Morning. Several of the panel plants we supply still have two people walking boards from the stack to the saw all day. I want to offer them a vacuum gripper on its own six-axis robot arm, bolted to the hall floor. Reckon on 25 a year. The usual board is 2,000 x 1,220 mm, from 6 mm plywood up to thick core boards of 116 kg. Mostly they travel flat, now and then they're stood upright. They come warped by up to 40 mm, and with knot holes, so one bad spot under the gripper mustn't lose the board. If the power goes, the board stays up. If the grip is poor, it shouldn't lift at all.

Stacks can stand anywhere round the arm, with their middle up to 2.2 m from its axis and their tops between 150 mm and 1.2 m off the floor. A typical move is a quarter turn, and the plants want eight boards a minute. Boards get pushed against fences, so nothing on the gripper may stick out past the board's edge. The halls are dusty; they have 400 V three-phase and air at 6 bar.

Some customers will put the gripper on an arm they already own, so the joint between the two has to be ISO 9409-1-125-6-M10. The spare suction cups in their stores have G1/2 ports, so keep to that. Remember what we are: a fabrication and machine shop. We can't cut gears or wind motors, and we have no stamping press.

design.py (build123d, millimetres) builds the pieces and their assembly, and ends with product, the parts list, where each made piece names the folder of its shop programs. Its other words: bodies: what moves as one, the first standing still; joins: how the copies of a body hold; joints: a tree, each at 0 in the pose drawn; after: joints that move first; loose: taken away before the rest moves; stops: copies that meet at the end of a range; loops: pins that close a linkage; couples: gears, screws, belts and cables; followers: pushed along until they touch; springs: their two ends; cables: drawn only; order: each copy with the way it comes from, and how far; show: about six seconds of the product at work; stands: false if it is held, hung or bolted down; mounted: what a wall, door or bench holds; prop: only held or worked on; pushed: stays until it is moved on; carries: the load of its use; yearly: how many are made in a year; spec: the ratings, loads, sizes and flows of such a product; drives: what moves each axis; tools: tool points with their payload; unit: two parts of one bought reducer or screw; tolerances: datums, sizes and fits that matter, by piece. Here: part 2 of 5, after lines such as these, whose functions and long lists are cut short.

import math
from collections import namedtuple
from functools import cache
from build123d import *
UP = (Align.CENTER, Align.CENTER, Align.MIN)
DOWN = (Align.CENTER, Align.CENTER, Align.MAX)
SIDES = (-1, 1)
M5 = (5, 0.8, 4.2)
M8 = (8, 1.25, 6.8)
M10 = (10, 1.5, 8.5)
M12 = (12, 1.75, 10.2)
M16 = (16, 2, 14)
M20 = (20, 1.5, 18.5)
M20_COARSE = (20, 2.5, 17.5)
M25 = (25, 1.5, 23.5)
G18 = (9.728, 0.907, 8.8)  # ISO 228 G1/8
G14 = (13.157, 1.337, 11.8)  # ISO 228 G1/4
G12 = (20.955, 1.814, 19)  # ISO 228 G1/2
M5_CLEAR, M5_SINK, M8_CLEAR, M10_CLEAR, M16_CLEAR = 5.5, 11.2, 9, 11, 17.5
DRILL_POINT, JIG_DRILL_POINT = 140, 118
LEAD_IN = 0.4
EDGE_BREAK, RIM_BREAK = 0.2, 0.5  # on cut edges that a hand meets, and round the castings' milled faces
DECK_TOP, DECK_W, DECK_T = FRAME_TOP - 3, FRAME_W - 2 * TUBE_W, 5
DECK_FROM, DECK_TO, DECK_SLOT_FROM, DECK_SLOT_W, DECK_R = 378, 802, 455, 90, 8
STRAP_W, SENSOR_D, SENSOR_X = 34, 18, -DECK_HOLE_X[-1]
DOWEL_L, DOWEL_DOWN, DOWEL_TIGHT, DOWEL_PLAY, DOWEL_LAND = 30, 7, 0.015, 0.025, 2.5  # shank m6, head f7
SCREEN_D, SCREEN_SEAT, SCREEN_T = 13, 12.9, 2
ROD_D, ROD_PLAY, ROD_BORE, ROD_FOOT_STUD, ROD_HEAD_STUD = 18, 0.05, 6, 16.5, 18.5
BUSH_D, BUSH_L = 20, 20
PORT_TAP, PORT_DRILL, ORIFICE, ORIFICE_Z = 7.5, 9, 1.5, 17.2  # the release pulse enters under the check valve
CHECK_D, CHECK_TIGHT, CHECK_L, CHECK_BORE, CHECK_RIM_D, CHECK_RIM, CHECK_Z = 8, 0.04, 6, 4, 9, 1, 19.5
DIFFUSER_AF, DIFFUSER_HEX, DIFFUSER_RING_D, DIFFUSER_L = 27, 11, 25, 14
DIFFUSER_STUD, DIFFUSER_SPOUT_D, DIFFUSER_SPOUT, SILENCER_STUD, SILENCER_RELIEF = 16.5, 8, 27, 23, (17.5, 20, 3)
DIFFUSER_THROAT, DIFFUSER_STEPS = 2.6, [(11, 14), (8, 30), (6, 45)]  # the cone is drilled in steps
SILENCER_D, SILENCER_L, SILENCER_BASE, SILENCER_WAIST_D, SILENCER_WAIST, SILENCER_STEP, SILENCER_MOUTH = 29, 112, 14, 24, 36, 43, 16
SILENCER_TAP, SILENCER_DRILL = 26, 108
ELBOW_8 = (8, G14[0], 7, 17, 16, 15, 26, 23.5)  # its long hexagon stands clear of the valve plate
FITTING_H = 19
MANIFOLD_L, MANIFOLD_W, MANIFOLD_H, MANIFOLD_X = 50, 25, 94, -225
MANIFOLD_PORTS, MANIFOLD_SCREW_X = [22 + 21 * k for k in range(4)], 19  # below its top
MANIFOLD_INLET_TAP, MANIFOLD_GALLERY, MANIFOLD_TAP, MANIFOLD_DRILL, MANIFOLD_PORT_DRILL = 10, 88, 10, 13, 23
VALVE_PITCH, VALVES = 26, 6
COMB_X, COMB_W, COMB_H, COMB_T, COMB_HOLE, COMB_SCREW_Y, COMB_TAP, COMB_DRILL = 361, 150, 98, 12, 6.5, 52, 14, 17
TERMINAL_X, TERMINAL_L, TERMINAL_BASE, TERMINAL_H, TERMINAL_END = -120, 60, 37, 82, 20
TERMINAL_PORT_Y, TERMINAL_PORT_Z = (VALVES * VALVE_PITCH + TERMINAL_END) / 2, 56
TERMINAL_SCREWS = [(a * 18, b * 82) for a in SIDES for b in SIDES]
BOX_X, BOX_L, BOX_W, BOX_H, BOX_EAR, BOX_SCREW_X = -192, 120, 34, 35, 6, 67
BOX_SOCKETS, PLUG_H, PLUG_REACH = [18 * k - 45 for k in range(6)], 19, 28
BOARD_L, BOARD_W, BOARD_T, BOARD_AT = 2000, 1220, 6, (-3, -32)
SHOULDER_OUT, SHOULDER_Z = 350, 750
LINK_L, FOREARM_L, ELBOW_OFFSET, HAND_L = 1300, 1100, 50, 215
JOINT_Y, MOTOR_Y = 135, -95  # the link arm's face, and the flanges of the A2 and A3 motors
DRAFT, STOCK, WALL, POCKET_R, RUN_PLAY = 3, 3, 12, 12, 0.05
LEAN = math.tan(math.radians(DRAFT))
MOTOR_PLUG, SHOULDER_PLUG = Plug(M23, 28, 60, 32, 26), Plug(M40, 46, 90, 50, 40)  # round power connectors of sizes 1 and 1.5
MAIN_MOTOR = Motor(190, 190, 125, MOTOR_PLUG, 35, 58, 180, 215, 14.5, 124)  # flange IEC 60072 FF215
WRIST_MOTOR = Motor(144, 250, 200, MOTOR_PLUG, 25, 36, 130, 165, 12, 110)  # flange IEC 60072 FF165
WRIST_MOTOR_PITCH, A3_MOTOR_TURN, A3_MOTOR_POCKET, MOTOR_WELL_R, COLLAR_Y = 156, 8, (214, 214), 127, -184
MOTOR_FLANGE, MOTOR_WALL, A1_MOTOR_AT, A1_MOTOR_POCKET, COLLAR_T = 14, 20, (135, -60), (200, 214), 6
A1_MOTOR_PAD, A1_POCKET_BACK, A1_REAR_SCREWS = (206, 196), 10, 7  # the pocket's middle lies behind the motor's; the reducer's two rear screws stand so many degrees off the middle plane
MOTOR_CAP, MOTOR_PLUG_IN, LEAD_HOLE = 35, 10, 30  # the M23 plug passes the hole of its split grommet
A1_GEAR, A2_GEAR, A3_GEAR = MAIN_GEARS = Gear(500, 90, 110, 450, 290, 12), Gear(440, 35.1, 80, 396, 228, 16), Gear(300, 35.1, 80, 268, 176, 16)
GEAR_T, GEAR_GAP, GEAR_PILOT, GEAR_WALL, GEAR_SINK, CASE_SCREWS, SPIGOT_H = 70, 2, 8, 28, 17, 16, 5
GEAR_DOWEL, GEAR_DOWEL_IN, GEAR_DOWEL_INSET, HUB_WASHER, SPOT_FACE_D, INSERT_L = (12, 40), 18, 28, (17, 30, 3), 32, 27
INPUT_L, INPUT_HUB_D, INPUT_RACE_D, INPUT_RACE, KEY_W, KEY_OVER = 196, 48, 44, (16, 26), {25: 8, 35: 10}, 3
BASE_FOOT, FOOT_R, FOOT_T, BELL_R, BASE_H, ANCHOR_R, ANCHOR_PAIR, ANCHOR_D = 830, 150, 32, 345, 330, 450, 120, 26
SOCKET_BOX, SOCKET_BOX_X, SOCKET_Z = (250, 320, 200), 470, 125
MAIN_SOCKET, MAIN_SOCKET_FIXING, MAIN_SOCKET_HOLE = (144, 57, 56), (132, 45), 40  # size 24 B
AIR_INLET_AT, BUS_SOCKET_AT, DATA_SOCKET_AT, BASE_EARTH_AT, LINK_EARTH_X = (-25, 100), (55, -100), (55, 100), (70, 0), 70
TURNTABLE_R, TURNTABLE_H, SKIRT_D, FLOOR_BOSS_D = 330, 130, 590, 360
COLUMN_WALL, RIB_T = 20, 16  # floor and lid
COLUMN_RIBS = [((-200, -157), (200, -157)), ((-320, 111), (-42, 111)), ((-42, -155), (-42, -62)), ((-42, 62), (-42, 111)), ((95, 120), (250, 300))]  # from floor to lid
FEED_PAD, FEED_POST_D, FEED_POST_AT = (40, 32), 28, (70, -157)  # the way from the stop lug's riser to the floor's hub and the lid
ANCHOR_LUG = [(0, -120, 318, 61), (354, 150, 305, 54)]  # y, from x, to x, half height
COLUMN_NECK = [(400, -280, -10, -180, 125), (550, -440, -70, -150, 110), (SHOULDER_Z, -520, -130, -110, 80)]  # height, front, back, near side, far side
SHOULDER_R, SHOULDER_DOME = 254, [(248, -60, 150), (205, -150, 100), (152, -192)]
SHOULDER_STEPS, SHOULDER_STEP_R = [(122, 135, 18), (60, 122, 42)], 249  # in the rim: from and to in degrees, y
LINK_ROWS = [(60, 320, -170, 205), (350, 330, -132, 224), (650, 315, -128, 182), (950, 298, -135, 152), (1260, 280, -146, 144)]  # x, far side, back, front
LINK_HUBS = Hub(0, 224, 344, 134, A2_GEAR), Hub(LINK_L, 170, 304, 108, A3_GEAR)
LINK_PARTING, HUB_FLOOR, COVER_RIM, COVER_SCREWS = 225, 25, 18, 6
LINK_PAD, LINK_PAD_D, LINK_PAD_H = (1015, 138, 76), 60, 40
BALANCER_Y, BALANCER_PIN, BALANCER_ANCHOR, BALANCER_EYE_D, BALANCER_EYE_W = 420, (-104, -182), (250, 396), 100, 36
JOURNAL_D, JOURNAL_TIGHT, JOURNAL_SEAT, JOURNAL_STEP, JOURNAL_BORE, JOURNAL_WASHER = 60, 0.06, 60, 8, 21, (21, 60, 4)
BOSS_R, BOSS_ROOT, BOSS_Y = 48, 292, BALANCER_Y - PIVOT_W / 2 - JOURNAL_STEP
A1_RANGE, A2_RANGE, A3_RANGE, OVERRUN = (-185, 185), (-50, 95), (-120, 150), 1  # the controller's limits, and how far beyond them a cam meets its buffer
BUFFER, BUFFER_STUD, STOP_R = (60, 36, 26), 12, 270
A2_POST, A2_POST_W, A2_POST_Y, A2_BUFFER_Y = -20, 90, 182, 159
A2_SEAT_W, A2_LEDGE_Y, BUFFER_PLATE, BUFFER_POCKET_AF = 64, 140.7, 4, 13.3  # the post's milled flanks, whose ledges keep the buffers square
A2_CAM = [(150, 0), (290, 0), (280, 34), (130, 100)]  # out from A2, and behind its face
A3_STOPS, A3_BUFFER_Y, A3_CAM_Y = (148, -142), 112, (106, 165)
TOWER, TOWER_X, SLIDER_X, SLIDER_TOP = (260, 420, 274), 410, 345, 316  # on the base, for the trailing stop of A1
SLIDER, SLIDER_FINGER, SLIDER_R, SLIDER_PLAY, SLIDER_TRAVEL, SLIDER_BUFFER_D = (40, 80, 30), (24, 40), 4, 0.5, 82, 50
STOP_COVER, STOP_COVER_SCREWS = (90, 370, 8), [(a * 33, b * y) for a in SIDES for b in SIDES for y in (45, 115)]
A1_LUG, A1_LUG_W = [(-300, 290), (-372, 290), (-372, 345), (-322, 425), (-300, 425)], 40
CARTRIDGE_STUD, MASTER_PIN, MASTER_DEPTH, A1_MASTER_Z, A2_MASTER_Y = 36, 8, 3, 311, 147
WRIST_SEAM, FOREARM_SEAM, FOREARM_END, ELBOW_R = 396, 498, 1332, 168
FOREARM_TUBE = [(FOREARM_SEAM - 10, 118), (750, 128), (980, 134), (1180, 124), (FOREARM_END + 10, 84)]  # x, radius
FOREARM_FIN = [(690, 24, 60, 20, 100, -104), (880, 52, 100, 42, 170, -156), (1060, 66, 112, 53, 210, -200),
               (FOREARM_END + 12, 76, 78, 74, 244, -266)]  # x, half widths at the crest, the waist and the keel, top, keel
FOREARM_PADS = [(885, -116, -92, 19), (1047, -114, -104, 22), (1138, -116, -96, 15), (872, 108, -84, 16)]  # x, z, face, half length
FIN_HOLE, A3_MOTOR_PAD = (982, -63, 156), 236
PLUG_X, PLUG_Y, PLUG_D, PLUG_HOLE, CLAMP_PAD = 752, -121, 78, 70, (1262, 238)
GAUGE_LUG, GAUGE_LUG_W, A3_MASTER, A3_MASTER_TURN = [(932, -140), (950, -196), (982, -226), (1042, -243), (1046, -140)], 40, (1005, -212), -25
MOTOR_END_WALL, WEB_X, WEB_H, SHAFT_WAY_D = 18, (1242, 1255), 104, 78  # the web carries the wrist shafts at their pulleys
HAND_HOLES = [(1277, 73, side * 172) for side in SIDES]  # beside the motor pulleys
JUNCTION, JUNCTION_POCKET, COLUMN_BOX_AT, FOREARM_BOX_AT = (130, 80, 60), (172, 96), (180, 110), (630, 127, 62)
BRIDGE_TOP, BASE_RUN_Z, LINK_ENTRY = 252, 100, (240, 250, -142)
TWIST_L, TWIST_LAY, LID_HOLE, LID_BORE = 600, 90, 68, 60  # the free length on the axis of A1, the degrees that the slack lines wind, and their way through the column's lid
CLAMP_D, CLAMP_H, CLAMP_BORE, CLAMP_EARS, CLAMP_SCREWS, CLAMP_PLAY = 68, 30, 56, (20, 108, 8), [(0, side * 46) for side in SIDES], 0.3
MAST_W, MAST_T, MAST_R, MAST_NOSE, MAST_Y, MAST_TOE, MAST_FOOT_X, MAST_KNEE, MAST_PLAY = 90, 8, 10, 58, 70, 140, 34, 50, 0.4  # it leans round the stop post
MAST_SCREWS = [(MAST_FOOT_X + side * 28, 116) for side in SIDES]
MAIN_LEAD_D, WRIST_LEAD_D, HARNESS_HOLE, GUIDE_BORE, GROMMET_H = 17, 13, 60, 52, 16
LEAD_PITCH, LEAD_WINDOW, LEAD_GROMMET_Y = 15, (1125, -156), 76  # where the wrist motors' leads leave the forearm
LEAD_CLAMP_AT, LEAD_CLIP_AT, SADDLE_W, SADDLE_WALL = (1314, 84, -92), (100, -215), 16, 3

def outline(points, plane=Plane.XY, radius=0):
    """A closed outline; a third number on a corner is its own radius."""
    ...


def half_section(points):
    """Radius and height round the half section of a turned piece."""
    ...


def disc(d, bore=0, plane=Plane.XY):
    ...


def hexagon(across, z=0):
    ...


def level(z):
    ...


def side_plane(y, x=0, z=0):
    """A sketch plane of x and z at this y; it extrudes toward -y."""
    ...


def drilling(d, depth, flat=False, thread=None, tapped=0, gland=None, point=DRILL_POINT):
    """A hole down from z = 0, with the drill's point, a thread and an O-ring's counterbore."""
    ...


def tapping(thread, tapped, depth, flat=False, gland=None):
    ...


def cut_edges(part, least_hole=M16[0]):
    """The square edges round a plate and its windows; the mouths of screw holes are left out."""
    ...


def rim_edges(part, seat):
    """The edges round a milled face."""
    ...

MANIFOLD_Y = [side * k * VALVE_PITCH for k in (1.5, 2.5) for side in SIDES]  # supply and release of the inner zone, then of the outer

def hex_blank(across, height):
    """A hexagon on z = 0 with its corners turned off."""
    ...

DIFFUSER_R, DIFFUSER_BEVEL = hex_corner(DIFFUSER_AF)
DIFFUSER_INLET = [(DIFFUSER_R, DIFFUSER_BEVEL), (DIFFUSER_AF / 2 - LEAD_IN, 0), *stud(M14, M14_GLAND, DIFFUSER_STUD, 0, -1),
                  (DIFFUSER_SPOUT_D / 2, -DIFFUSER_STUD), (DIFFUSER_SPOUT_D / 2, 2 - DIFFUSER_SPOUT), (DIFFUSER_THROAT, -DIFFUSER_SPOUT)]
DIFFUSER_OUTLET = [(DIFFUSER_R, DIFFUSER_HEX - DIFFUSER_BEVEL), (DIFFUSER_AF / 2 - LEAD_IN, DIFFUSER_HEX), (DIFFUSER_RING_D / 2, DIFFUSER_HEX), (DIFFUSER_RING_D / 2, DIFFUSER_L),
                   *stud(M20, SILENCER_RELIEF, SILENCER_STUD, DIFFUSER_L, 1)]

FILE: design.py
def make_diffuser():
    """It seats on the block at z = 0, and the air leaves toward +z."""
    end = DIFFUSER_L + SILENCER_STUD
    with BuildPart() as diffuser:
        revolve(half_section([(DIFFUSER_THROAT / 2, -DIFFUSER_SPOUT), *reversed(DIFFUSER_INLET), (DIFFUSER_R + 1, DIFFUSER_HEX / 2), *DIFFUSER_OUTLET, (DIFFUSER_THROAT / 2, end)]), Axis.Z)
        extrude(hexagon(DIFFUSER_AF), end, both=True, mode=Mode.INTERSECT)
        for d, depth in DIFFUSER_STEPS:
            add(level(end) * drilling(d, depth), mode=Mode.SUBTRACT)
    return diffuser.part


SILENCER_R = SILENCER_D / 2
SILENCER_NECK = [(SILENCER_R, SILENCER_STEP), (SILENCER_WAIST_D / 2, SILENCER_STEP - 3), (SILENCER_WAIST_D / 2, SILENCER_WAIST), (SILENCER_R, SILENCER_BASE), (SILENCER_R, 1), (SILENCER_R - 1, 0)]
SILENCER_END = [(SILENCER_R, SILENCER_L - 1.5), (SILENCER_R - 1.5, SILENCER_L)]


def make_silencer():
    bore = tapping(M20, SILENCER_TAP, SILENCER_DRILL)
    with BuildPart() as silencer:
        revolve(half_section([(SILENCER_MOUTH / 2, 0), *reversed(SILENCER_NECK), *SILENCER_END, (SILENCER_MOUTH / 2, SILENCER_L)]), Axis.Z)
        with Locations(Rot(180, 0, 0)):
            add(bore, mode=Mode.SUBTRACT)
    return silencer.part


def make_distributor():
    """It hangs from z = 0: one gallery, with four ports to each side."""
    with BuildPart() as bar:
        Box(MANIFOLD_L, MANIFOLD_W, MANIFOLD_H, align=DOWN)
        add(tapping(G14, MANIFOLD_INLET_TAP, MANIFOLD_GALLERY), mode=Mode.SUBTRACT)
        for side in SIDES:
            add(Pos(side * MANIFOLD_SCREW_X, 0) * tapping(M5, MANIFOLD_TAP, MANIFOLD_DRILL), mode=Mode.SUBTRACT)
            for down in MANIFOLD_PORTS:
                add(Plane((side * MANIFOLD_L / 2, 0, -down), z_dir=(side, 0, 0)) * tapping(G18, MANIFOLD_TAP, MANIFOLD_PORT_DRILL), mode=Mode.SUBTRACT)
    return bar.part


COMB_HOLES = [(y, -down) for y in MANIFOLD_Y for down in MANIFOLD_PORTS] + [(0, -MANIFOLD_PORTS[-1])]  # in line with each port, and the stack sensor's lead


def comb_blank():
    return outline([(-COMB_W / 2, 0), (-COMB_W / 2, -COMB_H, DECK_R), (COMB_W / 2, -COMB_H, DECK_R), (COMB_W / 2, 0)])


def make_hose_comb():
    with BuildPart() as comb:
        extrude(comb_blank(), COMB_T / 2, both=True)
        with Locations(*COMB_HOLES):
            Hole(COMB_HOLE / 2)
        for side in SIDES:
            add(Plane((side * COMB_SCREW_Y, 0, 0), z_dir=(0, 1, 0)) * tapping(M5, COMB_TAP, COMB_DRILL), mode=Mode.SUBTRACT)
    return comb.part


# ---- Standard parts and bought units of the tool

def make_cap_screw(d, length, head_d, key):
    """ISO 4762."""
    with BuildPart() as screw:
        revolve(half_section([(0, -length), (d / 2 - 0.6, -length), (d / 2, 0.6 - length), (d / 2, 0), (head_d / 2, 0), (head_d / 2, 0.9 * d), (head_d / 2 - 0.1 * d, d), (0, d)]), Axis.Z)
        extrude(hexagon(key, d), -0.55 * d, mode=Mode.SUBTRACT)
    return screw.part


def make_button_screw(d, length, head_d, key):
    """ISO 7380."""
    head = 0.55 * d
    with BuildPart() as screw:
        with BuildSketch(Plane.XZ):
            with BuildLine():
                Polyline((0.7 * key, head), (0, head), (0, -length), (d / 2 - 0.6, -length), (d / 2, 0.6 - length), (d / 2, 0), (head_d / 2, 0), (head_d / 2, 0.15 * head))
                RadiusArc((0.7 * key, head), (head_d / 2, 0.15 * head), 0.6 * head_d)
            make_face()
        revolve(axis=Axis.Z)
        extrude(hexagon(key, head), -0.6 * head, mode=Mode.SUBTRACT)
    return screw.part


def make_countersunk_screw(length):
    """ISO 10642 M5."""
    r = M5[0] / 2
    with BuildPart() as screw:
        revolve(half_section([(0, -length), (r - 0.6, -length), (r, 0.6 - length), (r, r - M5_SINK / 2), (M5_SINK / 2, 0), (0, 0)]), Axis.Z)
        extrude(hexagon(3), -2, mode=Mode.SUBTRACT)
    return screw.part


def make_set_screw(length):
    """ISO 4026 M5."""
    with BuildPart() as screw:
        Cylinder(M5[0] / 2, length, align=DOWN)
        chamfer(screw.edges().group_by(Axis.Z)[0], 0.6)
        extrude(hexagon(2.5), -2, mode=Mode.SUBTRACT)
    return screw.part


def make_nut(d, across, height):
    with BuildPart() as nut:
        add(hex_blank(across, height))
        Hole(d / 2)
    return nut.part


def make_ring(bore, d, height):
    with BuildPart() as ring:
        extrude(disc(d, bore), height)
    return ring.part


def make_bush():
    with BuildPart() as bush:
        extrude(disc(BUSH_D, ROD_D), BUSH_L)
        chamfer(bush.edges().filter_by(GeomType.CIRCLE), 0.25)
    return bush.part


def make_o_ring(bore, cord):
    with BuildPart() as ring:
        Torus((bore + cord) / 2, cord / 2)
    return ring.part


def make_diamond_pin(d, length, low, high):
    """Pressed in by its round shank, from low to high. Beyond that it slides, and is relieved along x, toward the spigot, so that it sets the angle alone."""
    r, half = (d + DOWEL_TIGHT) / 2, [(DOWEL_LAND / 2, -d / 2), (0.4 * d, 0), (DOWEL_LAND / 2, d / 2)]
    with BuildPart() as pin:
        Cylinder((d - DOWEL_PLAY) / 2, length, align=UP)
        chamfer(pin.edges().filter_by(GeomType.CIRCLE), 1.5)
        extrude(outline(half + [(-x, -y) for x, y in half]), length, mode=Mode.INTERSECT)
        revolve(half_section([(0, low), (r - LEAD_IN, low), (r, low + 1), (r, high), (0, high)]), Axis.Z)
    return pin.part


def make_check_valve():
    """Its rim seats on z = 0. The poppet is drawn lifted, as while the ejector draws; it shuts the cup as soon as the jet stops."""
    r, bore, seat, poppet = (CHECK_D + CHECK_TIGHT) / 2, CHECK_BORE / 2, 2.5, 0.6
    with BuildPart() as valve:
        revolve(half_section([(bore, -CHECK_RIM), (CHECK_RIM_D / 2, -CHECK_RIM), (CHECK_RIM_D / 2, 0), (r, 0), (r, seat - LEAD_IN), (r - LEAD_IN, seat), (bore, seat)]), Axis.Z)
        with GridLocations(CHECK_BORE + 1.4, 0, 2, 1):
            Box(1, 1.2, CHECK_L, align=UP)  # the poppet's guides and spring
        extrude(disc(CHECK_BORE + 0.8, 0, level(CHECK_L)), -poppet)
    return valve.part


def make_rivet_nut(d, hole, head, length, threaded):
    with BuildPart() as nut:
        revolve(half_section([(d / 2 + 0.5, 0), (head / 2, 0), (hole / 2, (hole - head) / 2), (hole / 2, LEAD_IN - length), (hole / 2 - LEAD_IN, -length),
                              (d / 2, -length), (d / 2, threaded - length), (d / 2 + 0.5, threaded - length)]), Axis.Z)
    return nut.part


def make_port_plug():
    with BuildPart() as plug:
        Cylinder(G18[0] / 2, 8, align=DOWN)
        chamfer(plug.edges().group_by(Axis.Z)[0], 0.6)
        extrude(hexagon(5), -4, mode=Mode.SUBTRACT)
    return plug.part


def make_inlet_screen():
    with BuildPart() as screen:
        Cylinder(SCREEN_D / 2, SCREEN_T, align=UP)
        with GridLocations(2.4, 2.4, 3, 3):
            Box(2, 2, SCREEN_T, align=UP, mode=Mode.SUBTRACT)  # the mesh
    return screen.part


def make_elbow(tube, thread, thread_l, across, hex_h, body, axis_h, reach, tail=0):
    """It seats on z = 0, and the hose goes in from +x; with a tail, another goes in from below."""
    mouth = Plane((reach, 0, axis_h), z_dir=(-1, 0, 0))
    with BuildPart() as elbow:
        extrude(hexagon(across), hex_h)
        revolve(half_section([(0, -thread_l), (thread / 2 - 0.6, -thread_l), (thread / 2, 0.6 - thread_l), (thread / 2, 0), (body / 2 - 0.5, 0.5), (body / 2 - 0.5, axis_h), (0, axis_h)]), Axis.Z)
        revolve(mouth * half_section([(0, 0), (tube / 2 + 2, 0), (tube / 2 + 2, 2.5), (body / 2, 2.5), (body / 2, reach + body / 2, body / 4), (0, reach + body / 2)]), Axis(mouth.origin, mouth.z_dir))
        extrude(disc(tube + 0.2, 0, mouth), reach - 4, mode=Mode.SUBTRACT)
        extrude(disc(0.6 * tube, 0, mouth), reach, mode=Mode.SUBTRACT)
        if tail:
            Cylinder(tube, tail, align=DOWN)
            extrude(disc(tube + 0.2, 0, level(-tail)), reach - 4, mode=Mode.SUBTRACT)
        extrude(disc(0.7 * tube, 0, level(axis_h + 0.4 * tube)), -2 * reach, mode=Mode.SUBTRACT)
    return elbow.part


def make_straight_fitting():
    with BuildPart() as fitting:
        extrude(hexagon(13), 5)
        revolve(half_section([(0, -6), (G18[0] / 2 - 0.6, -6), (G18[0] / 2, -5.4), (G18[0] / 2, 0), (5.9, 0), (5.9, 16.5), (5, 16.5), (5, FITTING_H), (0, FITTING_H)]), Axis.Z)
        with Locations(level(FITTING_H)):
            CounterBoreHole(2.25, 3.1, 17)
    return fitting.part


SWITCH_L, SENSOR_UNDER, SENSOR_OVER = 50, 30, 52
SUPPLY_PORT = Plane((-TERMINAL_L / 2, TERMINAL_PORT_Y, TERMINAL_PORT_Z), z_dir=(-1, 0, 0))  # for the pressure switch


def make_vacuum_switch():
    with BuildPart() as switch:
        extrude(hexagon(17), 7)
        revolve(half_section([(0, 0), (1.5, 0), (1.5, -6), (G18[0] / 2, -6), (G18[0] / 2, 0), (8, 0), (8, SWITCH_L - 12, 2), (4.5, SWITCH_L - 12), (4.5, SWITCH_L), (0, SWITCH_L)]), Axis.Z)
    return switch.part


def make_stack_sensor():
    r = SENSOR_D / 2
    with BuildPart() as sensor:
        revolve(half_section([(0, -SENSOR_UNDER), (r, -SENSOR_UNDER), (r, 28), (7, 30), (7, SENSOR_OVER - 8), (6, SENSOR_OVER - 7), (6, SENSOR_OVER), (0, SENSOR_OVER)]), Axis.Z)
    return sensor.part


def make_valve_terminal():
    with BuildPart() as terminal:
        Box(TERMINAL_L, VALVES * VALVE_PITCH, TERMINAL_BASE, align=UP)
        with GridLocations(0, 2 * TERMINAL_PORT_Y, 1, 2):
            Box(TERMINAL_L, TERMINAL_END, TERMINAL_H - 6, align=UP)
        outlets = [((-TERMINAL_L / 2, (k - 2.5) * VALVE_PITCH, ELBOW_8[6] - DECK_T), -1, 6 if k in (2, 3) else 8) for k in range(VALVES)]
        for at, way, tube in [*outlets, ((TERMINAL_L / 2, TERMINAL_PORT_Y, TERMINAL_PORT_Z), 1, 12), ((TERMINAL_L / 2, -TERMINAL_PORT_Y, TERMINAL_PORT_Z), 1, 5)]:
            extrude(disc(tube + 7, tube + 0.2, Plane(at, z_dir=(way, 0, 0))), 10)  # push-in ports, and the plug of the coils
        with Locations(*TERMINAL_SCREWS):
            Cylinder(M5[0] / 2, 12, align=UP, mode=Mode.SUBTRACT)
        extrude(disc(G18[0], 0, SUPPLY_PORT), -PORT_TAP, mode=Mode.SUBTRACT)
    return terminal.part


def make_solenoid_valve():
    height = TERMINAL_H - TERMINAL_BASE
    with BuildPart() as valve:
        Box(TERMINAL_L + 14, VALVE_PITCH - 2, height, align=UP)
        chamfer(valve.edges().filter_by(Axis.Z), 3)
        with Locations((12, 0, height)):
            Box(1, VALVE_PITCH, 2, mode=Mode.SUBTRACT)  # seam of the coil
        with Locations((24, 0, height)):
            Cylinder(3, 4)  # manual override
    return valve.part


def make_fieldbus_box():
    with BuildPart() as box:
        Box(BOX_L, BOX_W, BOX_H, align=UP)
        chamfer(box.edges().group_by(Axis.Z)[-1], 3)
        Box(2 * BOX_SCREW_X + 14, BOX_W, BOX_EAR, align=UP)
        with GridLocations(2 * BOX_SCREW_X, 0, 2, 1):
            Hole(M5_CLEAR / 2)
        with Locations(*[(x, 0, BOX_H) for x in BOX_SOCKETS]):
            Hole(6, 10)  # M12 sockets, A-coded
    return box.part


def make_angled_plug():
    with BuildPart() as plug:
        revolve(half_section([(0, -8), (6, -8), (6, 0), (7.5, 0), (7.5, 9), (6.5, 9), (6.5, PLUG_H + 7, 2), (0, PLUG_H + 7)]), Axis.Z)
        extrude(disc(10, 0, Plane((0, 0, PLUG_H), z_dir=(1, 0, 0))), PLUG_REACH)
    return plug.part


def make_board():
    with BuildPart() as board:
        Box(BOARD_L, BOARD_W, BOARD_T, align=DOWN)
    return board.part


# ---- The arm's four castings. A skin is the outside as cast, with its stock, and a room is what the core leaves

def along_x(points):
    """Half section, as x and radius, of a body turned about x."""
    return outline(points)


def along_y(points, x=0, z=0):
    """Half section, as radius and y, of a body turned about a line along y; and that line."""
    return outline(points, Plane((x, 0, z))), Axis((x, 0, z), (0, 1, 0))


def far_plane(y, x=0, z=0):
    return Plane((x, y, z), x_dir=(1, 0, 0), z_dir=(0, 1, 0))


def circle_of(radius, count):
    return [(radius * math.cos(a), radius * math.sin(a)) for a in (math.tau * (k + 0.5) / count for k in range(count))]


def pocket(size, plane):
    with BuildSketch(plane) as sketch:
        RectangleRounded(*size, POCKET_R)
    return sketch.sketch


def case_holes(gear):
    return circle_of(gear.case_circle / 2, CASE_SCREWS)


def output_holes(gear):
    holes = circle_of(gear.output_circle / 2, gear.screws)
    if gear == A1_GEAR:  # the two rear screws stand closer together, to leave room for the input
        holes[-1], holes[0] = (tuple(Vector(gear.output_circle / 2, 0).rotate(Axis.Z, side * A1_REAR_SCREWS))[:2] for side in SIDES)
    return holes


def motor_holes(motor):
    return circle_of(motor.circle / 2, 4)


def dowel_at(gear):
    return GEAR_DOWEL_INSET - gear.output_circle / 2, 0


Row = namedtuple("Row", "mouth d depth thread length reamed sink", defaults=(None, 0, False, 0))  # of a casting's hole table


def tapped(plane, points, thread, depth, sunk=False):
    return [Row(plane.location * Pos(p), thread[2], depth + 3 * thread[1], thread, depth, sink=sunk * (thread[0] + 2 * LEAD_IN)) for p in points]


def drilled(plane, points, d, depth, reamed=False, sunk=False):
    return [Row(plane.location * Pos(p), d, depth, reamed=reamed, sink=sunk * (d + 2 * LEAD_IN)) for p in points]


def deburred(plane, points, thread):
    """Countersinks where threads break through."""
    return [Row(plane.location * Pos(p), thread[2], thread[1], sink=thread[0] + 2 * LEAD_IN) for p in points]


def cartridge_seat(plane, through):
    """A mastering cartridge guides the gauge's pin, which finds the deepest point of a drilled cone in the next link."""
    return [Row(plane.location, M12[2], through, M12, CARTRIDGE_STUD + 9)]


def cutters(table):
    sinks = [row.mouth * Cone(0, row.sink / 2, row.sink / 2, align=DOWN) for row in table if row.sink]
    return [row.mouth * drilling(row.d, row.depth, thread=row.thread, tapped=row.length, point=JIG_DRILL_POINT) for row in table] + sinks


def radial(angle, x=0, z=0):
    """A frame on a joint's axis: x points outward at this angle, and z the way in which the angle grows."""
    return Pos(x, 0, z) * Rot(0, -angle, 0)


def buffer_seat(frame, side, y):
    """On the drafted flank of a lug that looks to this side."""
    return Plane(frame * Pos(STOP_R, 0) * Rot(0, 90 - 90 * side, 0) * Rot(-DRAFT, 0, 0) * Pos(0, y))


def cam_corners(frame, side, across, y, corners):
    """x and z at this y of a cam's corners, each given by its radius and by how far it lies behind the face that meets the buffer."""
    return [tuple((frame * Pos(r, 0, side * (across + BUFFER[2] - LEAN * y + behind))).position)[::2] for r, behind in corners]


def saddle_screws(d, count):
    return [(0, side * ((count - 1) * LEAD_PITCH / 2 + d / 2 + SADDLE_WALL + 6)) for side in SIDES]


def gear_seat(gear, seat):
    """Radius and height of a reducer's seat as cast, from the relief in its middle out to the pilot's rim."""
    inner, r = gear.case_circle / 2 - 24, gear.d / 2
    return [(inner - 6, seat - 4), (inner, seat + STOCK), (r - STOCK - 1, seat + STOCK), (r - STOCK, seat + GEAR_PILOT)]


def balancer_boss(parting):
    """The journal's seat is cast in, with its stock."""
    top, floor, r = BOSS_Y + STOCK, BOSS_Y - JOURNAL_SEAT + STOCK, JOURNAL_D / 2 - STOCK
    boss = [(0, parting - 12), (BOSS_R - 8, parting - 12), (BOSS_R + LEAN * (BOSS_Y - parting), parting), (BOSS_R, top), (0, top)]
    return (boss, Mode.ADD), ([(0, floor), (r - 3, floor, 5), (r, top), (0, top)], Mode.SUBTRACT)


def journal_seat(x, z):
    with BuildPart() as cut:
        extrude(disc(2 * BOSS_R + 10, 0, far_plane(BOSS_Y, x, z)), 2 * STOCK)
        extrude(disc(JOURNAL_D, 0, far_plane(BOSS_Y, x, z)), -JOURNAL_SEAT)
    return cut.part


CENTRED = [(0, 0)]
A1_SEAT, GEAR_SEAT, COLUMN_FLOOR, COLUMN_TOP = BASE_H - GEAR_T, JOINT_Y - GEAR_GAP - GEAR_T, BASE_H + GEAR_GAP, BASE_H + TURNTABLE_H
SOCKET_FACE = Plane(Pos(SOCKET_BOX_X, 0, -STOCK) * Rot(0, 90 - DRAFT, 0) * Pos(-SOCKET_Z, 0))
SOCKET_SCREWS = [(a * MAIN_SOCKET_FIXING[1] / 2, b * MAIN_SOCKET_FIXING[0] / 2) for a in SIDES for b in SIDES]
ANCHORS = [tuple(Vector(ANCHOR_R, side * ANCHOR_PAIR / 2).rotate(Axis.Z, 45 + 90 * k))[:2] for k in range(4) for side in SIDES]
SLIDER_SEAT, SLIDER_DEPTH = Plane((SLIDER_X, 0, TOWER[2])), SLIDER[2] + SLIDER_PLAY
SLIDER_BUFFERS = [(0, side * (SLIDER_TRAVEL + (SLIDER[1] + SLIDER_BUFFER_D) / 2)) for side in SIDES]
SLIDER_TRACK, STOP_COVER_SEAT = (SLIDER[0] + 2 * SLIDER_PLAY, 2 * SLIDER_BUFFERS[1][1]), (STOP_COVER[0] + 24, TOWER[1])
STOP_COVER_FACE = Plane((SLIDER_X + 10, 0, TOWER[2]))
BRIDGE_UNDERSIDE = Plane((0, 0, A1_SEAT - GEAR_WALL), x_dir=(1, 0, 0), z_dir=(0, 0, -1))
BASE_HOLES = [*[row for face in (level(FOOT_T), Plane.YX) for row in drilled(face, ANCHORS, ANCHOR_D, FOOT_T / 2 + 6, sunk=True)],
              *tapped(level(A1_SEAT), case_holes(A1_GEAR), M16, GEAR_WALL + 6), *deburred(Plane.YX.offset(GEAR_WALL - A1_SEAT), case_holes(A1_GEAR), M16),
              *drilled(level(BRIDGE_TOP), CENTRED, HARNESS_HOLE, GEAR_WALL), *drilled(SOCKET_FACE, CENTRED, MAIN_SOCKET_HOLE, WALL + 6), *tapped(SOCKET_FACE, SOCKET_SCREWS, M5, WALL + 3),
              *[row for at, size in ((AIR_INLET_AT, G12), (BUS_SOCKET_AT, M25), (DATA_SOCKET_AT, M25), (BASE_EARTH_AT, M8)) for row in tapped(SOCKET_FACE, [at], size, WALL + 6)],
              *tapped(SLIDER_SEAT, STOP_COVER_SCREWS, M8, 20), *tapped(BRIDGE_UNDERSIDE, CLAMP_SCREWS, M5, 11),
              *drilled(Plane((-A1_GEAR.d / 2 - 42, 0, A1_MASTER_Z), z_dir=(-1, 0, 0)), CENTRED, MASTER_PIN, MASTER_DEPTH)]

def base_box(size, front, wall):
    """The footprint of the socket box, or of the trailing stop's tower."""
    with BuildSketch(level(-STOCK)) as sketch, Locations((front - size[0] / 2, 0)):
        RectangleRounded(size[0] - 2 * wall, size[1] - 2 * wall, 32 - wall)
    return sketch.sketch


@cache
def base_skin():
    r, under = A1_GEAR.d / 2, A1_SEAT - GEAR_WALL
    seat = gear_seat(A1_GEAR, A1_SEAT)
    with BuildPart() as skin:
        with BuildSketch(level(-STOCK)):
            RectangleRounded(BASE_FOOT, BASE_FOOT, FOOT_R)
        extrude(amount=FOOT_T + STOCK, taper=DRAFT)
        revolve(half_section([(0, 0), (BELL_R + 40, 0), (BELL_R + 40, FOOT_T), (BELL_R + 17, FOOT_T, 12), (r + 46, under, 60), (r + 40, BASE_H - 2), (0, BASE_H - 2)]), Axis.Z)
        extrude(base_box(SOCKET_BOX, SOCKET_BOX_X, 0), SOCKET_BOX[2], taper=DRAFT)
        extrude(base_box(TOWER, TOWER_X, 0), TOWER[2] + 2 * STOCK, taper=DRAFT)
        extrude(pocket([side - 2 * STOCK for side in SLIDER_TRACK], SLIDER_SEAT.offset(STOCK)), -SLIDER_DEPTH, taper=DRAFT, mode=Mode.SUBTRACT)
        revolve(half_section([(0, under), (seat[0][0] - 2, under), *seat, (r + 22, seat[-1][1], 6), (r + 27, BASE_H), (0, BASE_H)]), Axis.Z, mode=Mode.SUBTRACT)
        with BuildSketch(level(under)):  # the bridge that clamps the harness
            Rectangle(36, 2 * seat[1][0] + 10)
        extrude(amount=BRIDGE_TOP - under, taper=DRAFT)
        extrude(disc(HARNESS_HOLE + 34, 0, level(under)), BRIDGE_TOP - under, taper=DRAFT)
    return skin.part


@cache
def base_room():
    with BuildPart() as room:
        revolve(half_section([(0, -50), (BELL_R + 10, -50), (BELL_R + 15, -STOCK), (A1_GEAR.d / 2 + 32, A1_SEAT - GEAR_WALL, 15), (0, A1_SEAT - GEAR_WALL)]), Axis.Z)
        extrude(base_box(SOCKET_BOX, SOCKET_BOX_X, WALL), SOCKET_BOX[2] - WALL, taper=DRAFT)
        extrude(base_box(TOWER, TOWER_X, WALL + 2), TOWER[2] - SLIDER[2] - WALL, taper=DRAFT)
    return room.part


def make_robot_base():
    skin, room, holes = base_skin(), base_room(), cutters(BASE_HOLES)
    with BuildPart() as base:
        add(skin)
        add(room, mode=Mode.SUBTRACT)
        split(bisect_by=Plane.XY)
        fillet(rim_edges(base, Plane.XY), RIM_BREAK)
        extrude(disc(A1_GEAR.d, 0, level(A1_SEAT)), GEAR_T, mode=Mode.SUBTRACT)
        extrude(pocket(STOP_COVER_SEAT, STOP_COVER_FACE), 2 * STOCK, mode=Mode.SUBTRACT)
        fillet(base.edges(Select.NEW), EDGE_BREAK)
        extrude(pocket(SLIDER_TRACK, SLIDER_SEAT), -SLIDER_DEPTH, mode=Mode.SUBTRACT)
        with Locations(SLIDER_SEAT), Locations(*SLIDER_BUFFERS):
            Cylinder(SLIDER_BUFFER_D / 2, SLIDER_DEPTH, align=DOWN, mode=Mode.SUBTRACT)
        add(holes, mode=Mode.SUBTRACT)
    return base.part


def slider_outline(size):
    with BuildSketch() as sketch:
        RectangleRounded(*size[:2], SLIDER_R)
    return sketch.sketch


SLIDER_H = SLIDER_TOP - TOWER[2] + SLIDER_DEPTH


def make_stop_slider():
    """The column's lug takes it along to either buffer, so that A1 stops only after more than a whole turn."""
    with BuildPart() as slider:
        extrude(slider_outline(SLIDER), SLIDER[2])
        extrude(slider_outline(SLIDER_FINGER), SLIDER_H)
    return slider.part


def stop_cover_blank():
    with BuildSketch() as blank:
        RectangleRounded(*STOP_COVER[:2], DECK_R)
        RectangleRounded(SLIDER_FINGER[0] + 2, SLIDER_FINGER[1] + 2 * SLIDER_TRAVEL + SLIDER_BUFFER_D / 2, SLIDER_R, mode=Mode.SUBTRACT)
        with Locations(*STOP_COVER_SCREWS):
            Circle(M8_CLEAR / 2, mode=Mode.SUBTRACT)
    return blank.sketch


def make_stop_cover():
    with BuildPart() as cover:
        extrude(stop_cover_blank(), STOP_COVER[2])
        chamfer(cut_edges(cover), EDGE_BREAK)
    return cover.part


SHOULDER_XZ = (-SHOULDER_OUT, SHOULDER_Z)
A1_MOTOR_SEAT, A2_MOTOR_SEAT = Plane((*A1_MOTOR_AT, COLUMN_TOP), x_dir=(0, -1, 0)), Plane(side_plane(MOTOR_Y, *SHOULDER_XZ).location * Rot(0, 0, 180))
COLUMN_BOX_SEAT, COLUMN_UNDERSIDE = Plane((*COLUMN_BOX_AT, COLUMN_TOP), x_dir=(-1, 0, 0)), Plane((0, 0, COLUMN_FLOOR), x_dir=(1, 0, 0), z_dir=(0, 0, -1))
MOTOR_LEAD, JUNCTION_SCREWS = [(0, (MAIN_MOTOR.side + MOTOR_PLUG.socket_h) / 2)], [(side * (JUNCTION[0] / 2 + 8), 0) for side in SIDES]
LEAD_CLIP_SEAT, LEAD_CLIP_POCKET = Plane((*LEAD_CLIP_AT, COLUMN_TOP + STOCK)), (30, 60)
A1_POCKET_SEAT = Plane(A1_MOTOR_SEAT.location * Pos(0, A1_POCKET_BACK))
MAST_FOOT, MAST_TOP = COLUMN_TOP + 5, BRIDGE_UNDERSIDE.origin.Z + TWIST_L
MAST_SEAT, MAST_POCKET = Plane((MAST_FOOT_X, (MAST_Y + MAST_TOE) / 2, MAST_FOOT)), (MAST_W + 2 * MAST_PLAY, MAST_TOE - MAST_Y + POCKET_R)
POST, POST_IN, POST_OUT = radial(A2_POST, *SHOULDER_XZ), STOP_R - 36, STOP_R + 48
A2_BUFFER_SEATS = [Plane(POST * Pos(STOP_R, A2_BUFFER_Y, side * A2_SEAT_W / 2) * Rot(0, 90 - 90 * side, 0)) for side in SIDES]
A1_MASTER_SEAT = Plane((A1_LUG[1][0], 0, A1_MASTER_Z), x_dir=(0, 0, 1), z_dir=(-1, 0, 0))
POST_END = Pos(POST_OUT, 0) * Rot(0, 90, 0) * Rot(-DRAFT, 0, 0) * Pos(0, A2_MASTER_Y)
A2_MASTER_SEAT = Plane(POST * POST_END)
COLUMN_HOLES = [
    *tapped(COLUMN_UNDERSIDE, output_holes(A1_GEAR), M16, GEAR_WALL + 5), *drilled(COLUMN_UNDERSIDE, [dowel_at(A1_GEAR)], GEAR_DOWEL[0], GEAR_WALL + 5, reamed=True),
    *drilled(Plane((*A1_MOTOR_AT, COLUMN_FLOOR), z_dir=(0, 0, -1)), CENTRED, INPUT_HUB_D + 2, GEAR_WALL + 5),
    *tapped(far_plane(GEAR_SEAT, *SHOULDER_XZ), case_holes(A2_GEAR), M16, GEAR_WALL + 5),
    *[row for seat in (A1_MOTOR_SEAT, A2_MOTOR_SEAT) for row in tapped(seat, motor_holes(MAIN_MOTOR), M12, MOTOR_WALL + 4)],
    *drilled(A1_MOTOR_SEAT.offset(12), MOTOR_LEAD, LEAD_HOLE, MOTOR_WALL + 16),
    *tapped(COLUMN_BOX_SEAT, JUNCTION_SCREWS, M5, 18), *drilled(COLUMN_BOX_SEAT, CENTRED, HARNESS_HOLE, MOTOR_WALL + 4), *tapped(LEAD_CLIP_SEAT, saddle_screws(MAIN_LEAD_D, 1), M5, 11),
    *drilled(level(COLUMN_TOP + 12), CENTRED, LID_HOLE, MOTOR_WALL + 16), *tapped(far_plane(BOSS_Y - JOURNAL_SEAT, *BALANCER_ANCHOR), CENTRED, M20_COARSE, 58),
    *drilled(A2_BUFFER_SEATS[1], CENTRED, M8_CLEAR, A2_SEAT_W + 4), *tapped(level(MAST_FOOT), MAST_SCREWS, M8, COLUMN_WALL + 3),
    *[row for seat in (A1_MASTER_SEAT, A2_MASTER_SEAT) for row in cartridge_seat(seat, 80)],
]


def anchor_rows(wall):
    """Sections of the hollow lug that carries the balancer."""
    rows, z = [], BALANCER_ANCHOR[1]
    for y, start, end, half in ANCHOR_LUG:
        corners = [(start + wall, z - half + wall), (end - wall, z - half + wall), (end - wall, z + half - wall), (start + wall, z + half - wall)]
        rows.append(outline(corners, side_plane(y - wall), 45 - wall))
    return rows


def rib(start, end, width=RIB_T):
    run = Vector(end) - Vector(start)
    with BuildSketch(Plane((*start, COLUMN_FLOOR), x_dir=run)) as sketch, Locations((run.length / 2, 0)):
        SlotCenterToCenter(run.length, width)
    return sketch.sketch


def neck_rows(wall):
    rows = []
    for z, front, back, near, far in COLUMN_NECK:
        edge = [(2 * LEAN * -near, near + wall, 50 - wall), (0, 0, 0), (2 * LEAN * far, far - wall, 50 - wall)]
        rows.append(outline([(front + wall + dx, *rest) for dx, *rest in edge] + [(back - wall - dx, *rest) for dx, *rest in reversed(edge)], level(z)))
    return rows


@cache
def column_skin():
    r, ridge, lip = TURNTABLE_R, TURNTABLE_R * LEAN / 2, JOINT_Y - 2 * GEAR_GAP
    low, high, gear_r = COLUMN_FLOOR - STOCK, COLUMN_TOP + STOCK, A2_GEAR.d / 2
    with BuildPart() as skin:
        revolve(half_section([(0, low - 20), (r, low - 20), (r, high - 30, 40), (r - 45, high + 15), (0, high + 15)]), Axis.Z)  # turntable
        extrude(outline([(-r - 5, low), (0, low - ridge), (r + 5, low), (r + 5, high), (0, high + ridge), (-r - 5, high)], Plane.YZ), r + 5, both=True, mode=Mode.INTERSECT)
        loft(neck_rows(0))
        revolve(*along_y([(0, lip), (SHOULDER_R - 11, lip), (SHOULDER_R - 8, 92), (SHOULDER_R - 5, 88), (SHOULDER_R, 0), *SHOULDER_DOME, (0, SHOULDER_DOME[-1][1])], *SHOULDER_XZ))
        for start, end, y in SHOULDER_STEPS:
            step = outline([(SHOULDER_STEP_R, y + 2), (SHOULDER_R + 2, y), (SHOULDER_R + 2, 96), (SHOULDER_STEP_R - 2.5, 96)])
            revolve(radial(end, *SHOULDER_XZ) * step, Axis((-SHOULDER_OUT, 0, SHOULDER_Z), (0, 1, 0)), end - start, mode=Mode.SUBTRACT)
        loft(anchor_rows(0))
        for section, mode in balancer_boss(ANCHOR_LUG[1][0] - 2):
            revolve(*along_y(section, *BALANCER_ANCHOR), mode=mode)
        extrude(POST * outline([(x, z * A2_POST_W / 2) for x, z in ((POST_IN, -1), (POST_OUT, -1), (POST_OUT, 1), (POST_IN, 1))], side_plane(0), 12), A2_POST_Y, dir=(0, 1, 0), taper=DRAFT)
        for side in SIDES:
            extrude(outline(A1_LUG, side_plane(0), 5), A1_LUG_W / 2, dir=(0, side, 0), taper=DRAFT)
        revolve(*along_y([(0, GEAR_SEAT - 4), *gear_seat(A2_GEAR, GEAR_SEAT), (gear_r + 4, GEAR_SEAT + GEAR_PILOT), (gear_r + 9, lip + 5), (0, lip + 5)], *SHOULDER_XZ), mode=Mode.SUBTRACT)
        revolve(*along_y([(0, MOTOR_Y - STOCK), (MOTOR_WELL_R + 3, MOTOR_Y - STOCK), (MOTOR_WELL_R + 10, -200), (0, -200)], *SHOULDER_XZ), mode=Mode.SUBTRACT)
    return skin.part


def axis_print(x, z):
    """The core's prints through a motor's wall and a reducer's."""
    r = MAIN_MOTOR.window / 2
    return along_y([(0, -140), (r - 5, -140), (r + 3, 0), (r - 4, 110), (0, 110)], x, z)


def floor_print():
    """The core's print through the floor, which also forms the underside within the skirt."""
    r, low, high = A1_GEAR.spigot / 2 - STOCK, COLUMN_FLOOR - STOCK, COLUMN_FLOOR + GEAR_GAP
    return half_section([(0, low - 70), (SKIRT_D / 2, low - 45), (SKIRT_D / 2, high), (FLOOR_BOSS_D / 2, high), (FLOOR_BOSS_D / 2 - 5, low), (r, low), (r, high + 50), (0, high + 50)]), Axis.Z


@cache
def column_room():
    r, floor, hub = TURNTABLE_R - WALL, COLUMN_FLOOR + COLUMN_WALL, A1_GEAR.output_circle / 2 + 22
    ceiling, wall, holes = COLUMN_TOP + 2 * STOCK - COLUMN_WALL, MOTOR_Y + MOTOR_WALL, output_holes(A1_GEAR)
    with BuildPart() as room:
        revolve(half_section([(0, COLUMN_FLOOR + GEAR_WALL), (hub, COLUMN_FLOOR + GEAR_WALL), (hub + 60, floor), (r, floor, 10), (r, ceiling - 20, 20), (r - 20, ceiling, 20), (0, ceiling)]), Axis.Z)
        loft(anchor_rows(COLUMN_WALL - 2))
        extrude(disc(2 * BOSS_R, 0, far_plane(BOSS_ROOT, *BALANCER_ANCHOR)), BOSS_Y - BOSS_ROOT, mode=Mode.SUBTRACT)
        extrude(pocket(A1_MOTOR_PAD, A1_MOTOR_SEAT), -MOTOR_WALL, mode=Mode.SUBTRACT)
        loft(neck_rows(WALL + 2))
        for ends in COLUMN_RIBS:
            extrude(rib(*ends), TURNTABLE_H, mode=Mode.SUBTRACT)
        extrude(rib((-TURNTABLE_R, 0), (-hub - FEED_PAD[0] / 4, 0), FEED_PAD[0]), FEED_PAD[1], mode=Mode.SUBTRACT)
        extrude(rib(holes[-1], holes[0], 2 * M16[0]), GEAR_WALL, mode=Mode.SUBTRACT)  # a pad for the threads of the two rear screws
        extrude(disc(FEED_POST_D, 0, Plane((*FEED_POST_AT, COLUMN_FLOOR))), TURNTABLE_H, mode=Mode.SUBTRACT)
        revolve(*along_y([(0, GEAR_SEAT), (SHOULDER_R - WALL - 4, GEAR_SEAT), (SHOULDER_R - WALL, 0), (234, -58), (196, -140), (160, -165), (0, -165)], *SHOULDER_XZ))
        extrude(disc(2 * SHOULDER_R - 8, 0, far_plane(GEAR_SEAT - GEAR_WALL, *SHOULDER_XZ)), 200, mode=Mode.SUBTRACT)
        revolve(*along_y([(0, wall), (MOTOR_WELL_R + 16, wall, 10), (MOTOR_WELL_R + 24, -200), (0, -200)], *SHOULDER_XZ), mode=Mode.SUBTRACT)
        revolve(*axis_print(*SHOULDER_XZ))
        revolve(*floor_print())
    return room.part


def make_rotating_column():
    skin, room, holes = column_skin(), column_room(), cutters(COLUMN_HOLES)
    with BuildPart() as column:
        add(skin)
        add(room, mode=Mode.SUBTRACT)
        extrude(disc(FLOOR_BOSS_D, 0, level(COLUMN_FLOOR)), -2 * STOCK, mode=Mode.SUBTRACT)
        extrude(disc(A1_GEAR.spigot, 0, level(COLUMN_FLOOR)), GEAR_PILOT, mode=Mode.SUBTRACT)
        extrude(disc(A2_GEAR.d, 0, far_plane(GEAR_SEAT, *SHOULDER_XZ)), GEAR_T, mode=Mode.SUBTRACT)
        extrude(disc(2 * MOTOR_WELL_R, 0, A2_MOTOR_SEAT), 2 * STOCK, mode=Mode.SUBTRACT)
        for size, seat in ((A1_MOTOR_POCKET, A1_POCKET_SEAT), (JUNCTION_POCKET, COLUMN_BOX_SEAT), (LEAD_CLIP_POCKET, LEAD_CLIP_SEAT), (MAST_POCKET, MAST_SEAT)):
            extrude(pocket(size, seat), 20, mode=Mode.SUBTRACT)
            fillet(column.edges(Select.NEW), EDGE_BREAK)
        for seat in (A1_MOTOR_SEAT, A2_MOTOR_SEAT):
            extrude(disc(MAIN_MOTOR.pilot, 0, seat), -GEAR_PILOT, mode=Mode.SUBTRACT)
        extrude(disc(MAIN_MOTOR.window, 0, A1_MOTOR_SEAT), -MOTOR_WALL - 2, mode=Mode.SUBTRACT)
        with Locations(*A2_BUFFER_SEATS), Locations((0, A2_LEDGE_Y - A2_BUFFER_Y)):
            Box(2 * (POST_OUT - STOP_R), A2_POST_Y, WALL, align=(Align.CENTER, Align.MIN, Align.MIN), mode=Mode.SUBTRACT)
        fillet(column.edges(Select.NEW), EDGE_BREAK)
        add(journal_seat(*BALANCER_ANCHOR), mode=Mode.SUBTRACT)
        fillet(rim_edges(column, far_plane(BOSS_Y)), EDGE_BREAK)
        add(holes, mode=Mode.SUBTRACT)
    return column.part


def mast_outline(toe, low, high, nose, plane=Plane.XY, radius=0):
    """The mast's strip from its foot to its head; between low and high it slants over to the axis."""
    middle = [(MAST_FOOT_X, toe, radius), (MAST_FOOT_X, low, MAST_W), (0, high, MAST_W), (0, nose, radius)]
    return outline([(x + side * MAST_W / 2, *rest) for side in SIDES for x, *rest in middle[::side]], plane)


def make_harness_mast():
    """It stands on the column's lid, and holds the upper clamp of the harness on the axis of A1."""
    back, sole, under, bend = MAST_Y + MAST_T, MAST_FOOT + MAST_T, MAST_TOP - MAST_T, MAST_R + MAST_T
    folded = [(MAST_TOE, MAST_FOOT), (MAST_TOE, sole), (back, sole, MAST_R), (back, MAST_TOP, bend), (-MAST_NOSE, MAST_TOP), (-MAST_NOSE, under), (MAST_Y, under, MAST_R), (MAST_Y, MAST_FOOT, bend)]
    with BuildPart() as mast:
        extrude(outline(folded, Plane.YZ), MAST_W, both=True)
        extrude(mast_outline(MAST_FOOT, MAST_FOOT + MAST_KNEE, MAST_TOP - MAST_KNEE, MAST_TOP, Plane.XZ), MAST_TOE, both=True, mode=Mode.INTERSECT)
        corners = mast.edges().filter_by(Axis.Z).group_by(Axis.Y)
        fillet(corners[0] + corners[-1], POCKET_R)
        extrude(disc(HARNESS_HOLE, 0, level(under)), MAST_T, mode=Mode.SUBTRACT)
        chamfer(cut_edges(mast), EDGE_BREAK)
        with Locations(level(MAST_TOP)), Locations(*CLAMP_SCREWS):
            Hole(M5[0] / 2, MAST_T)
        with Locations(level(sole)), Locations(*MAST_SCREWS):
            Hole(M8_CLEAR / 2, MAST_T)
    return mast.part


def cover_screws(hub):
    return circle_of(hub.opening + COVER_RIM / 2 + 1, COVER_SCREWS)


def hub_holes(hub):
    face = side_plane(JOINT_Y, hub.x)
    return [*drilled(face, output_holes(hub.gear), M16_CLEAR, HUB_FLOOR + 7), *drilled(face, [dowel_at(hub.gear)], GEAR_DOWEL[0], HUB_FLOOR + 7, reamed=True),
            *tapped(far_plane(hub.face, hub.x), cover_screws(hub), M5, 10)]


ELBOW_XZ = (FOREARM_L, ELBOW_OFFSET)
# Where each buffer's lug stands, seen from the link arm, when the cam meets it
A2_CAMS = [(radial(A2_POST - 90 - limit - side * OVERRUN), -side, A2_POST_W / 2) for limit, side in zip(A2_RANGE, SIDES)]
A3_CAM_ANGLES = [180 + angle + limit + side * OVERRUN for angle, limit, side in zip(A3_STOPS, A3_RANGE, SIDES)]
A3_CAM = [corner for angle, side in zip(A3_CAM_ANGLES, SIDES) for corner in cam_corners(radial(angle, LINK_L), side, 0, A3_CAM_Y[1], [(STOP_R - 34, 0), (STOP_R + 34, 0)][::side])]
LINK_PAD_ROOT = side_plane(LINK_PAD[1] + LINK_PAD_H, *LINK_PAD[::2])
SPOT_FACES = [(LINK_EARTH_X, 0), *[(hub.x + x, z) for hub in LINK_HUBS for x, z in output_holes(hub.gear)]]
LINK_HOLES = [
    *[row for hub in LINK_HUBS for row in hub_holes(hub)],
    *drilled(Plane(LINK_ENTRY, z_dir=(0, 0, -1)).offset(18), CENTRED, HARNESS_HOLE, 50), *tapped(far_plane(BOSS_Y - JOURNAL_SEAT, *BALANCER_PIN), CENTRED, M20_COARSE, 58),
    *tapped(side_plane(JOINT_Y, LINK_EARTH_X), CENTRED, M8, HUB_FLOOR + 4),
    *drilled(Plane(radial(A2_POST - 90) * POST_END).offset(LINK_HUBS[0].r + 4 - POST_OUT), CENTRED, MASTER_PIN, MASTER_DEPTH),  # with the link upright
    *drilled(Plane(radial(sum(A3_CAM_ANGLES) / 2, LINK_L) * side_plane(A3_CAM_Y[0], math.dist(A3_MASTER, ELBOW_XZ)).location), CENTRED, MASTER_PIN, MASTER_DEPTH),
]


def link_rows(wall):
    rows, near = [], JOINT_Y + 6 + wall
    for x, far, back, front in LINK_ROWS:
        far, back, front = far - wall, back + wall, front - wall
        rows.append(outline([(near, -15), (near + 22, back + 16), (near + 50, back + 3), (LINK_PARTING, back, 0), (far - 30, back + 5), (far, back + 45), (far, front - 45), (far - 30, front - 5),
                             (LINK_PARTING, front, 0), (near + 56, front - 3), (near + 34, front - 14)], Plane.YZ.offset(x), 10))
    return rows


@cache
def link_skin():
    with BuildPart() as skin:
        loft(link_rows(0))
        for hub in LINK_HUBS:
            pad, face = hub.opening + COVER_RIM, JOINT_Y - STOCK
            revolve(*along_y([(0, face), (hub.r - 6, face), (hub.r, LINK_PARTING), (hub.r - 8, hub.face - 4, 32), (pad + 4, hub.face - 4), (pad, hub.face + STOCK), (0, hub.face + STOCK)], hub.x))
        for section, mode in balancer_boss(LINK_PARTING):
            revolve(*along_y(section, *BALANCER_PIN), mode=mode)
        for cam in A2_CAMS:
            corners = cam_corners(*cam, LINK_PARTING, A2_CAM)
            extrude(outline(corners, side_plane(LINK_PARTING), 8), LINK_PARTING - JOINT_Y - STOCK, dir=(0, -1, 0), taper=DRAFT)
        extrude(outline(A3_CAM, side_plane(A3_CAM_Y[1]), 6), A3_CAM_Y[1] - A3_CAM_Y[0], dir=(0, -1, 0), taper=DRAFT)
        extrude(disc(LINK_PAD_D, 0, LINK_PAD_ROOT), LINK_PAD_H, taper=DRAFT)
    return skin.part


def hub_print(hub):
    """The core's prints through a hub's floor and its opening."""
    r = hub.gear.spigot / 2 - STOCK
    return along_y([(0, JOINT_Y - 50), (r - 5, JOINT_Y - 50), (r, JOINT_Y + 40), (r, hub.face - 30), (hub.opening + 1, hub.face - 30), (hub.opening - 5, hub.face + 45), (0, hub.face + 45)], hub.x)


@cache
def link_room():
    floor = JOINT_Y + HUB_FLOOR + STOCK
    with BuildPart() as room:
        loft(link_rows(WALL))
        extrude(disc(LINK_PAD_D - 2 * WALL, 0, LINK_PAD_ROOT.offset(-WALL)), LINK_PAD_H, taper=DRAFT)
        for hub in LINK_HUBS:
            r, top = hub.r - WALL - 1, hub.face - 4 - WALL
            extrude(disc(2 * r - 30, 0, side_plane(floor, hub.x)), HUB_FLOOR, mode=Mode.SUBTRACT)
            revolve(*along_y([(0, floor), (r - 5, floor, 8), (r, LINK_PARTING), (r - 7, top, 25), (0, top)], hub.x))
            revolve(*hub_print(hub))
        extrude(disc(2 * BOSS_R, 0, far_plane(BOSS_ROOT, *BALANCER_PIN)), BOSS_Y - BOSS_ROOT, mode=Mode.SUBTRACT)
        extrude(disc(2 * (BOSS_R - WALL), 0, side_plane(BOSS_ROOT, *BALANCER_PIN)), BOSS_ROOT - LINK_PARTING - STOCK)
    return room.part


def make_link_arm():
    """x runs from A2 to A3, and +z is its front."""
    skin, room, holes = link_skin(), link_room(), cutters(LINK_HOLES)
    with BuildPart() as link:
        add(skin)
        add(room, mode=Mode.SUBTRACT)
        for hub in LINK_HUBS:
            extrude(disc(2 * hub.r, 0, side_plane(JOINT_Y, hub.x)), 2 * STOCK, mode=Mode.SUBTRACT)
            extrude(disc(hub.gear.spigot, 0, far_plane(JOINT_Y, hub.x)), GEAR_PILOT, mode=Mode.SUBTRACT)
            extrude(disc(2 * (hub.opening + COVER_RIM + 3), 0, far_plane(hub.face, hub.x)), 2 * STOCK, mode=Mode.SUBTRACT)
        with BuildSketch(far_plane(JOINT_Y + HUB_FLOOR)), Locations(*SPOT_FACES):
            Circle(SPOT_FACE_D / 2)
        extrude(amount=2 * STOCK, mode=Mode.SUBTRACT)
        add([journal_seat(*BALANCER_PIN), *holes], mode=Mode.SUBTRACT)
    return link.part


A3_MOTOR_SEAT = Plane(side_plane(MOTOR_Y, *ELBOW_XZ).location * Rot(0, 0, A3_MOTOR_TURN - 90))
WRIST_MOTOR_SEATS = [Plane((FOREARM_END, 0, k * WRIST_MOTOR_PITCH), x_dir=(0, 0, -1), z_dir=(1, 0, 0)) for k in (-1, 1, 0)]
WRIST_SEAT, FOREARM_BOX_SEAT = Plane((FOREARM_SEAM, 0, 0), x_dir=(0, 0, -1), z_dir=(-1, 0, 0)), far_plane(FOREARM_BOX_AT[1], *FOREARM_BOX_AT[::2])
WRIST_SCREWS = circle_of(109, 20)
A3_BUFFER_SEATS = [buffer_seat(radial(angle, *ELBOW_XZ), side, A3_BUFFER_Y) for angle, side in zip(A3_STOPS, SIDES)]
A3_MASTER_SEAT, LEAD_CLAMP_SEAT = Plane(side_plane(0, *A3_MASTER).location * Rot(0, 0, A3_MASTER_TURN)), far_plane(LEAD_CLAMP_AT[1], *LEAD_CLAMP_AT[::2])
LEAD_CLAMP_POCKET = (SADDLE_W + 16, 82)
PLUG_SEATS = [side_plane(PLUG_Y, PLUG_X), *[far_plane(y, x, z) for x, y, z in HAND_HOLES]]
FOREARM_HOLES = [
    *tapped(far_plane(GEAR_SEAT, *ELBOW_XZ), case_holes(A3_GEAR), M20, GEAR_WALL + 4), *tapped(WRIST_SEAT, WRIST_SCREWS, M10, 21),
    *tapped(A3_MOTOR_SEAT, motor_holes(MAIN_MOTOR), M12, MOTOR_WALL + 4), *drilled(A3_MOTOR_SEAT.offset(STOCK), MOTOR_LEAD, LEAD_HOLE, 2 * MOTOR_WALL),
    *[row for seat in WRIST_MOTOR_SEATS for row in tapped(seat, motor_holes(WRIST_MOTOR), M10, MOTOR_END_WALL + 6)],
    *tapped(FOREARM_BOX_SEAT, JUNCTION_SCREWS, M5, 12), *drilled(FOREARM_BOX_SEAT, CENTRED, HARNESS_HOLE, 75), *drilled(far_plane(100, *LEAD_WINDOW), CENTRED, HARNESS_HOLE, 60),
    *[row for x, z, face, _ in FOREARM_PADS for row in tapped(side_plane(face, x, z), CENTRED, M8, 10, sunk=True)], *tapped(side_plane(FIN_HOLE[1], *FIN_HOLE[::2]), CENTRED, M8, 5),
    *[row for seat in A3_BUFFER_SEATS for row in tapped(seat, CENTRED, M8, BUFFER_STUD + 3)],
    *tapped(LEAD_CLAMP_SEAT, saddle_screws(WRIST_LEAD_D, 3), M5, 11), *cartridge_seat(A3_MASTER_SEAT, GAUGE_LUG_W + 12),
]


def fin_rows(wall):
    rows = []
    for x, crest, waist, foot, top, keel in FOREARM_FIN:
        side = [(foot - wall, keel + wall + 3), (waist - wall, -45), (crest + 3 - wall, 50), (crest - wall, top - wall - 3)]
        rows.append(outline([(0, keel + wall - 2, 0), *side, (0, top - wall + 2, 0), *[(-y, z) for y, z in reversed(side)]], Plane.YZ.offset(x), 8))
    return rows


def barrel_rows(wall):
    return [disc(2 * (r - wall), 0, Plane.YZ.offset(x)) for x, r in FOREARM_TUBE]


def motor_pad(wall):
    return pocket((A3_MOTOR_PAD - 2 * wall,) * 2, side_plane(0, *ELBOW_XZ))
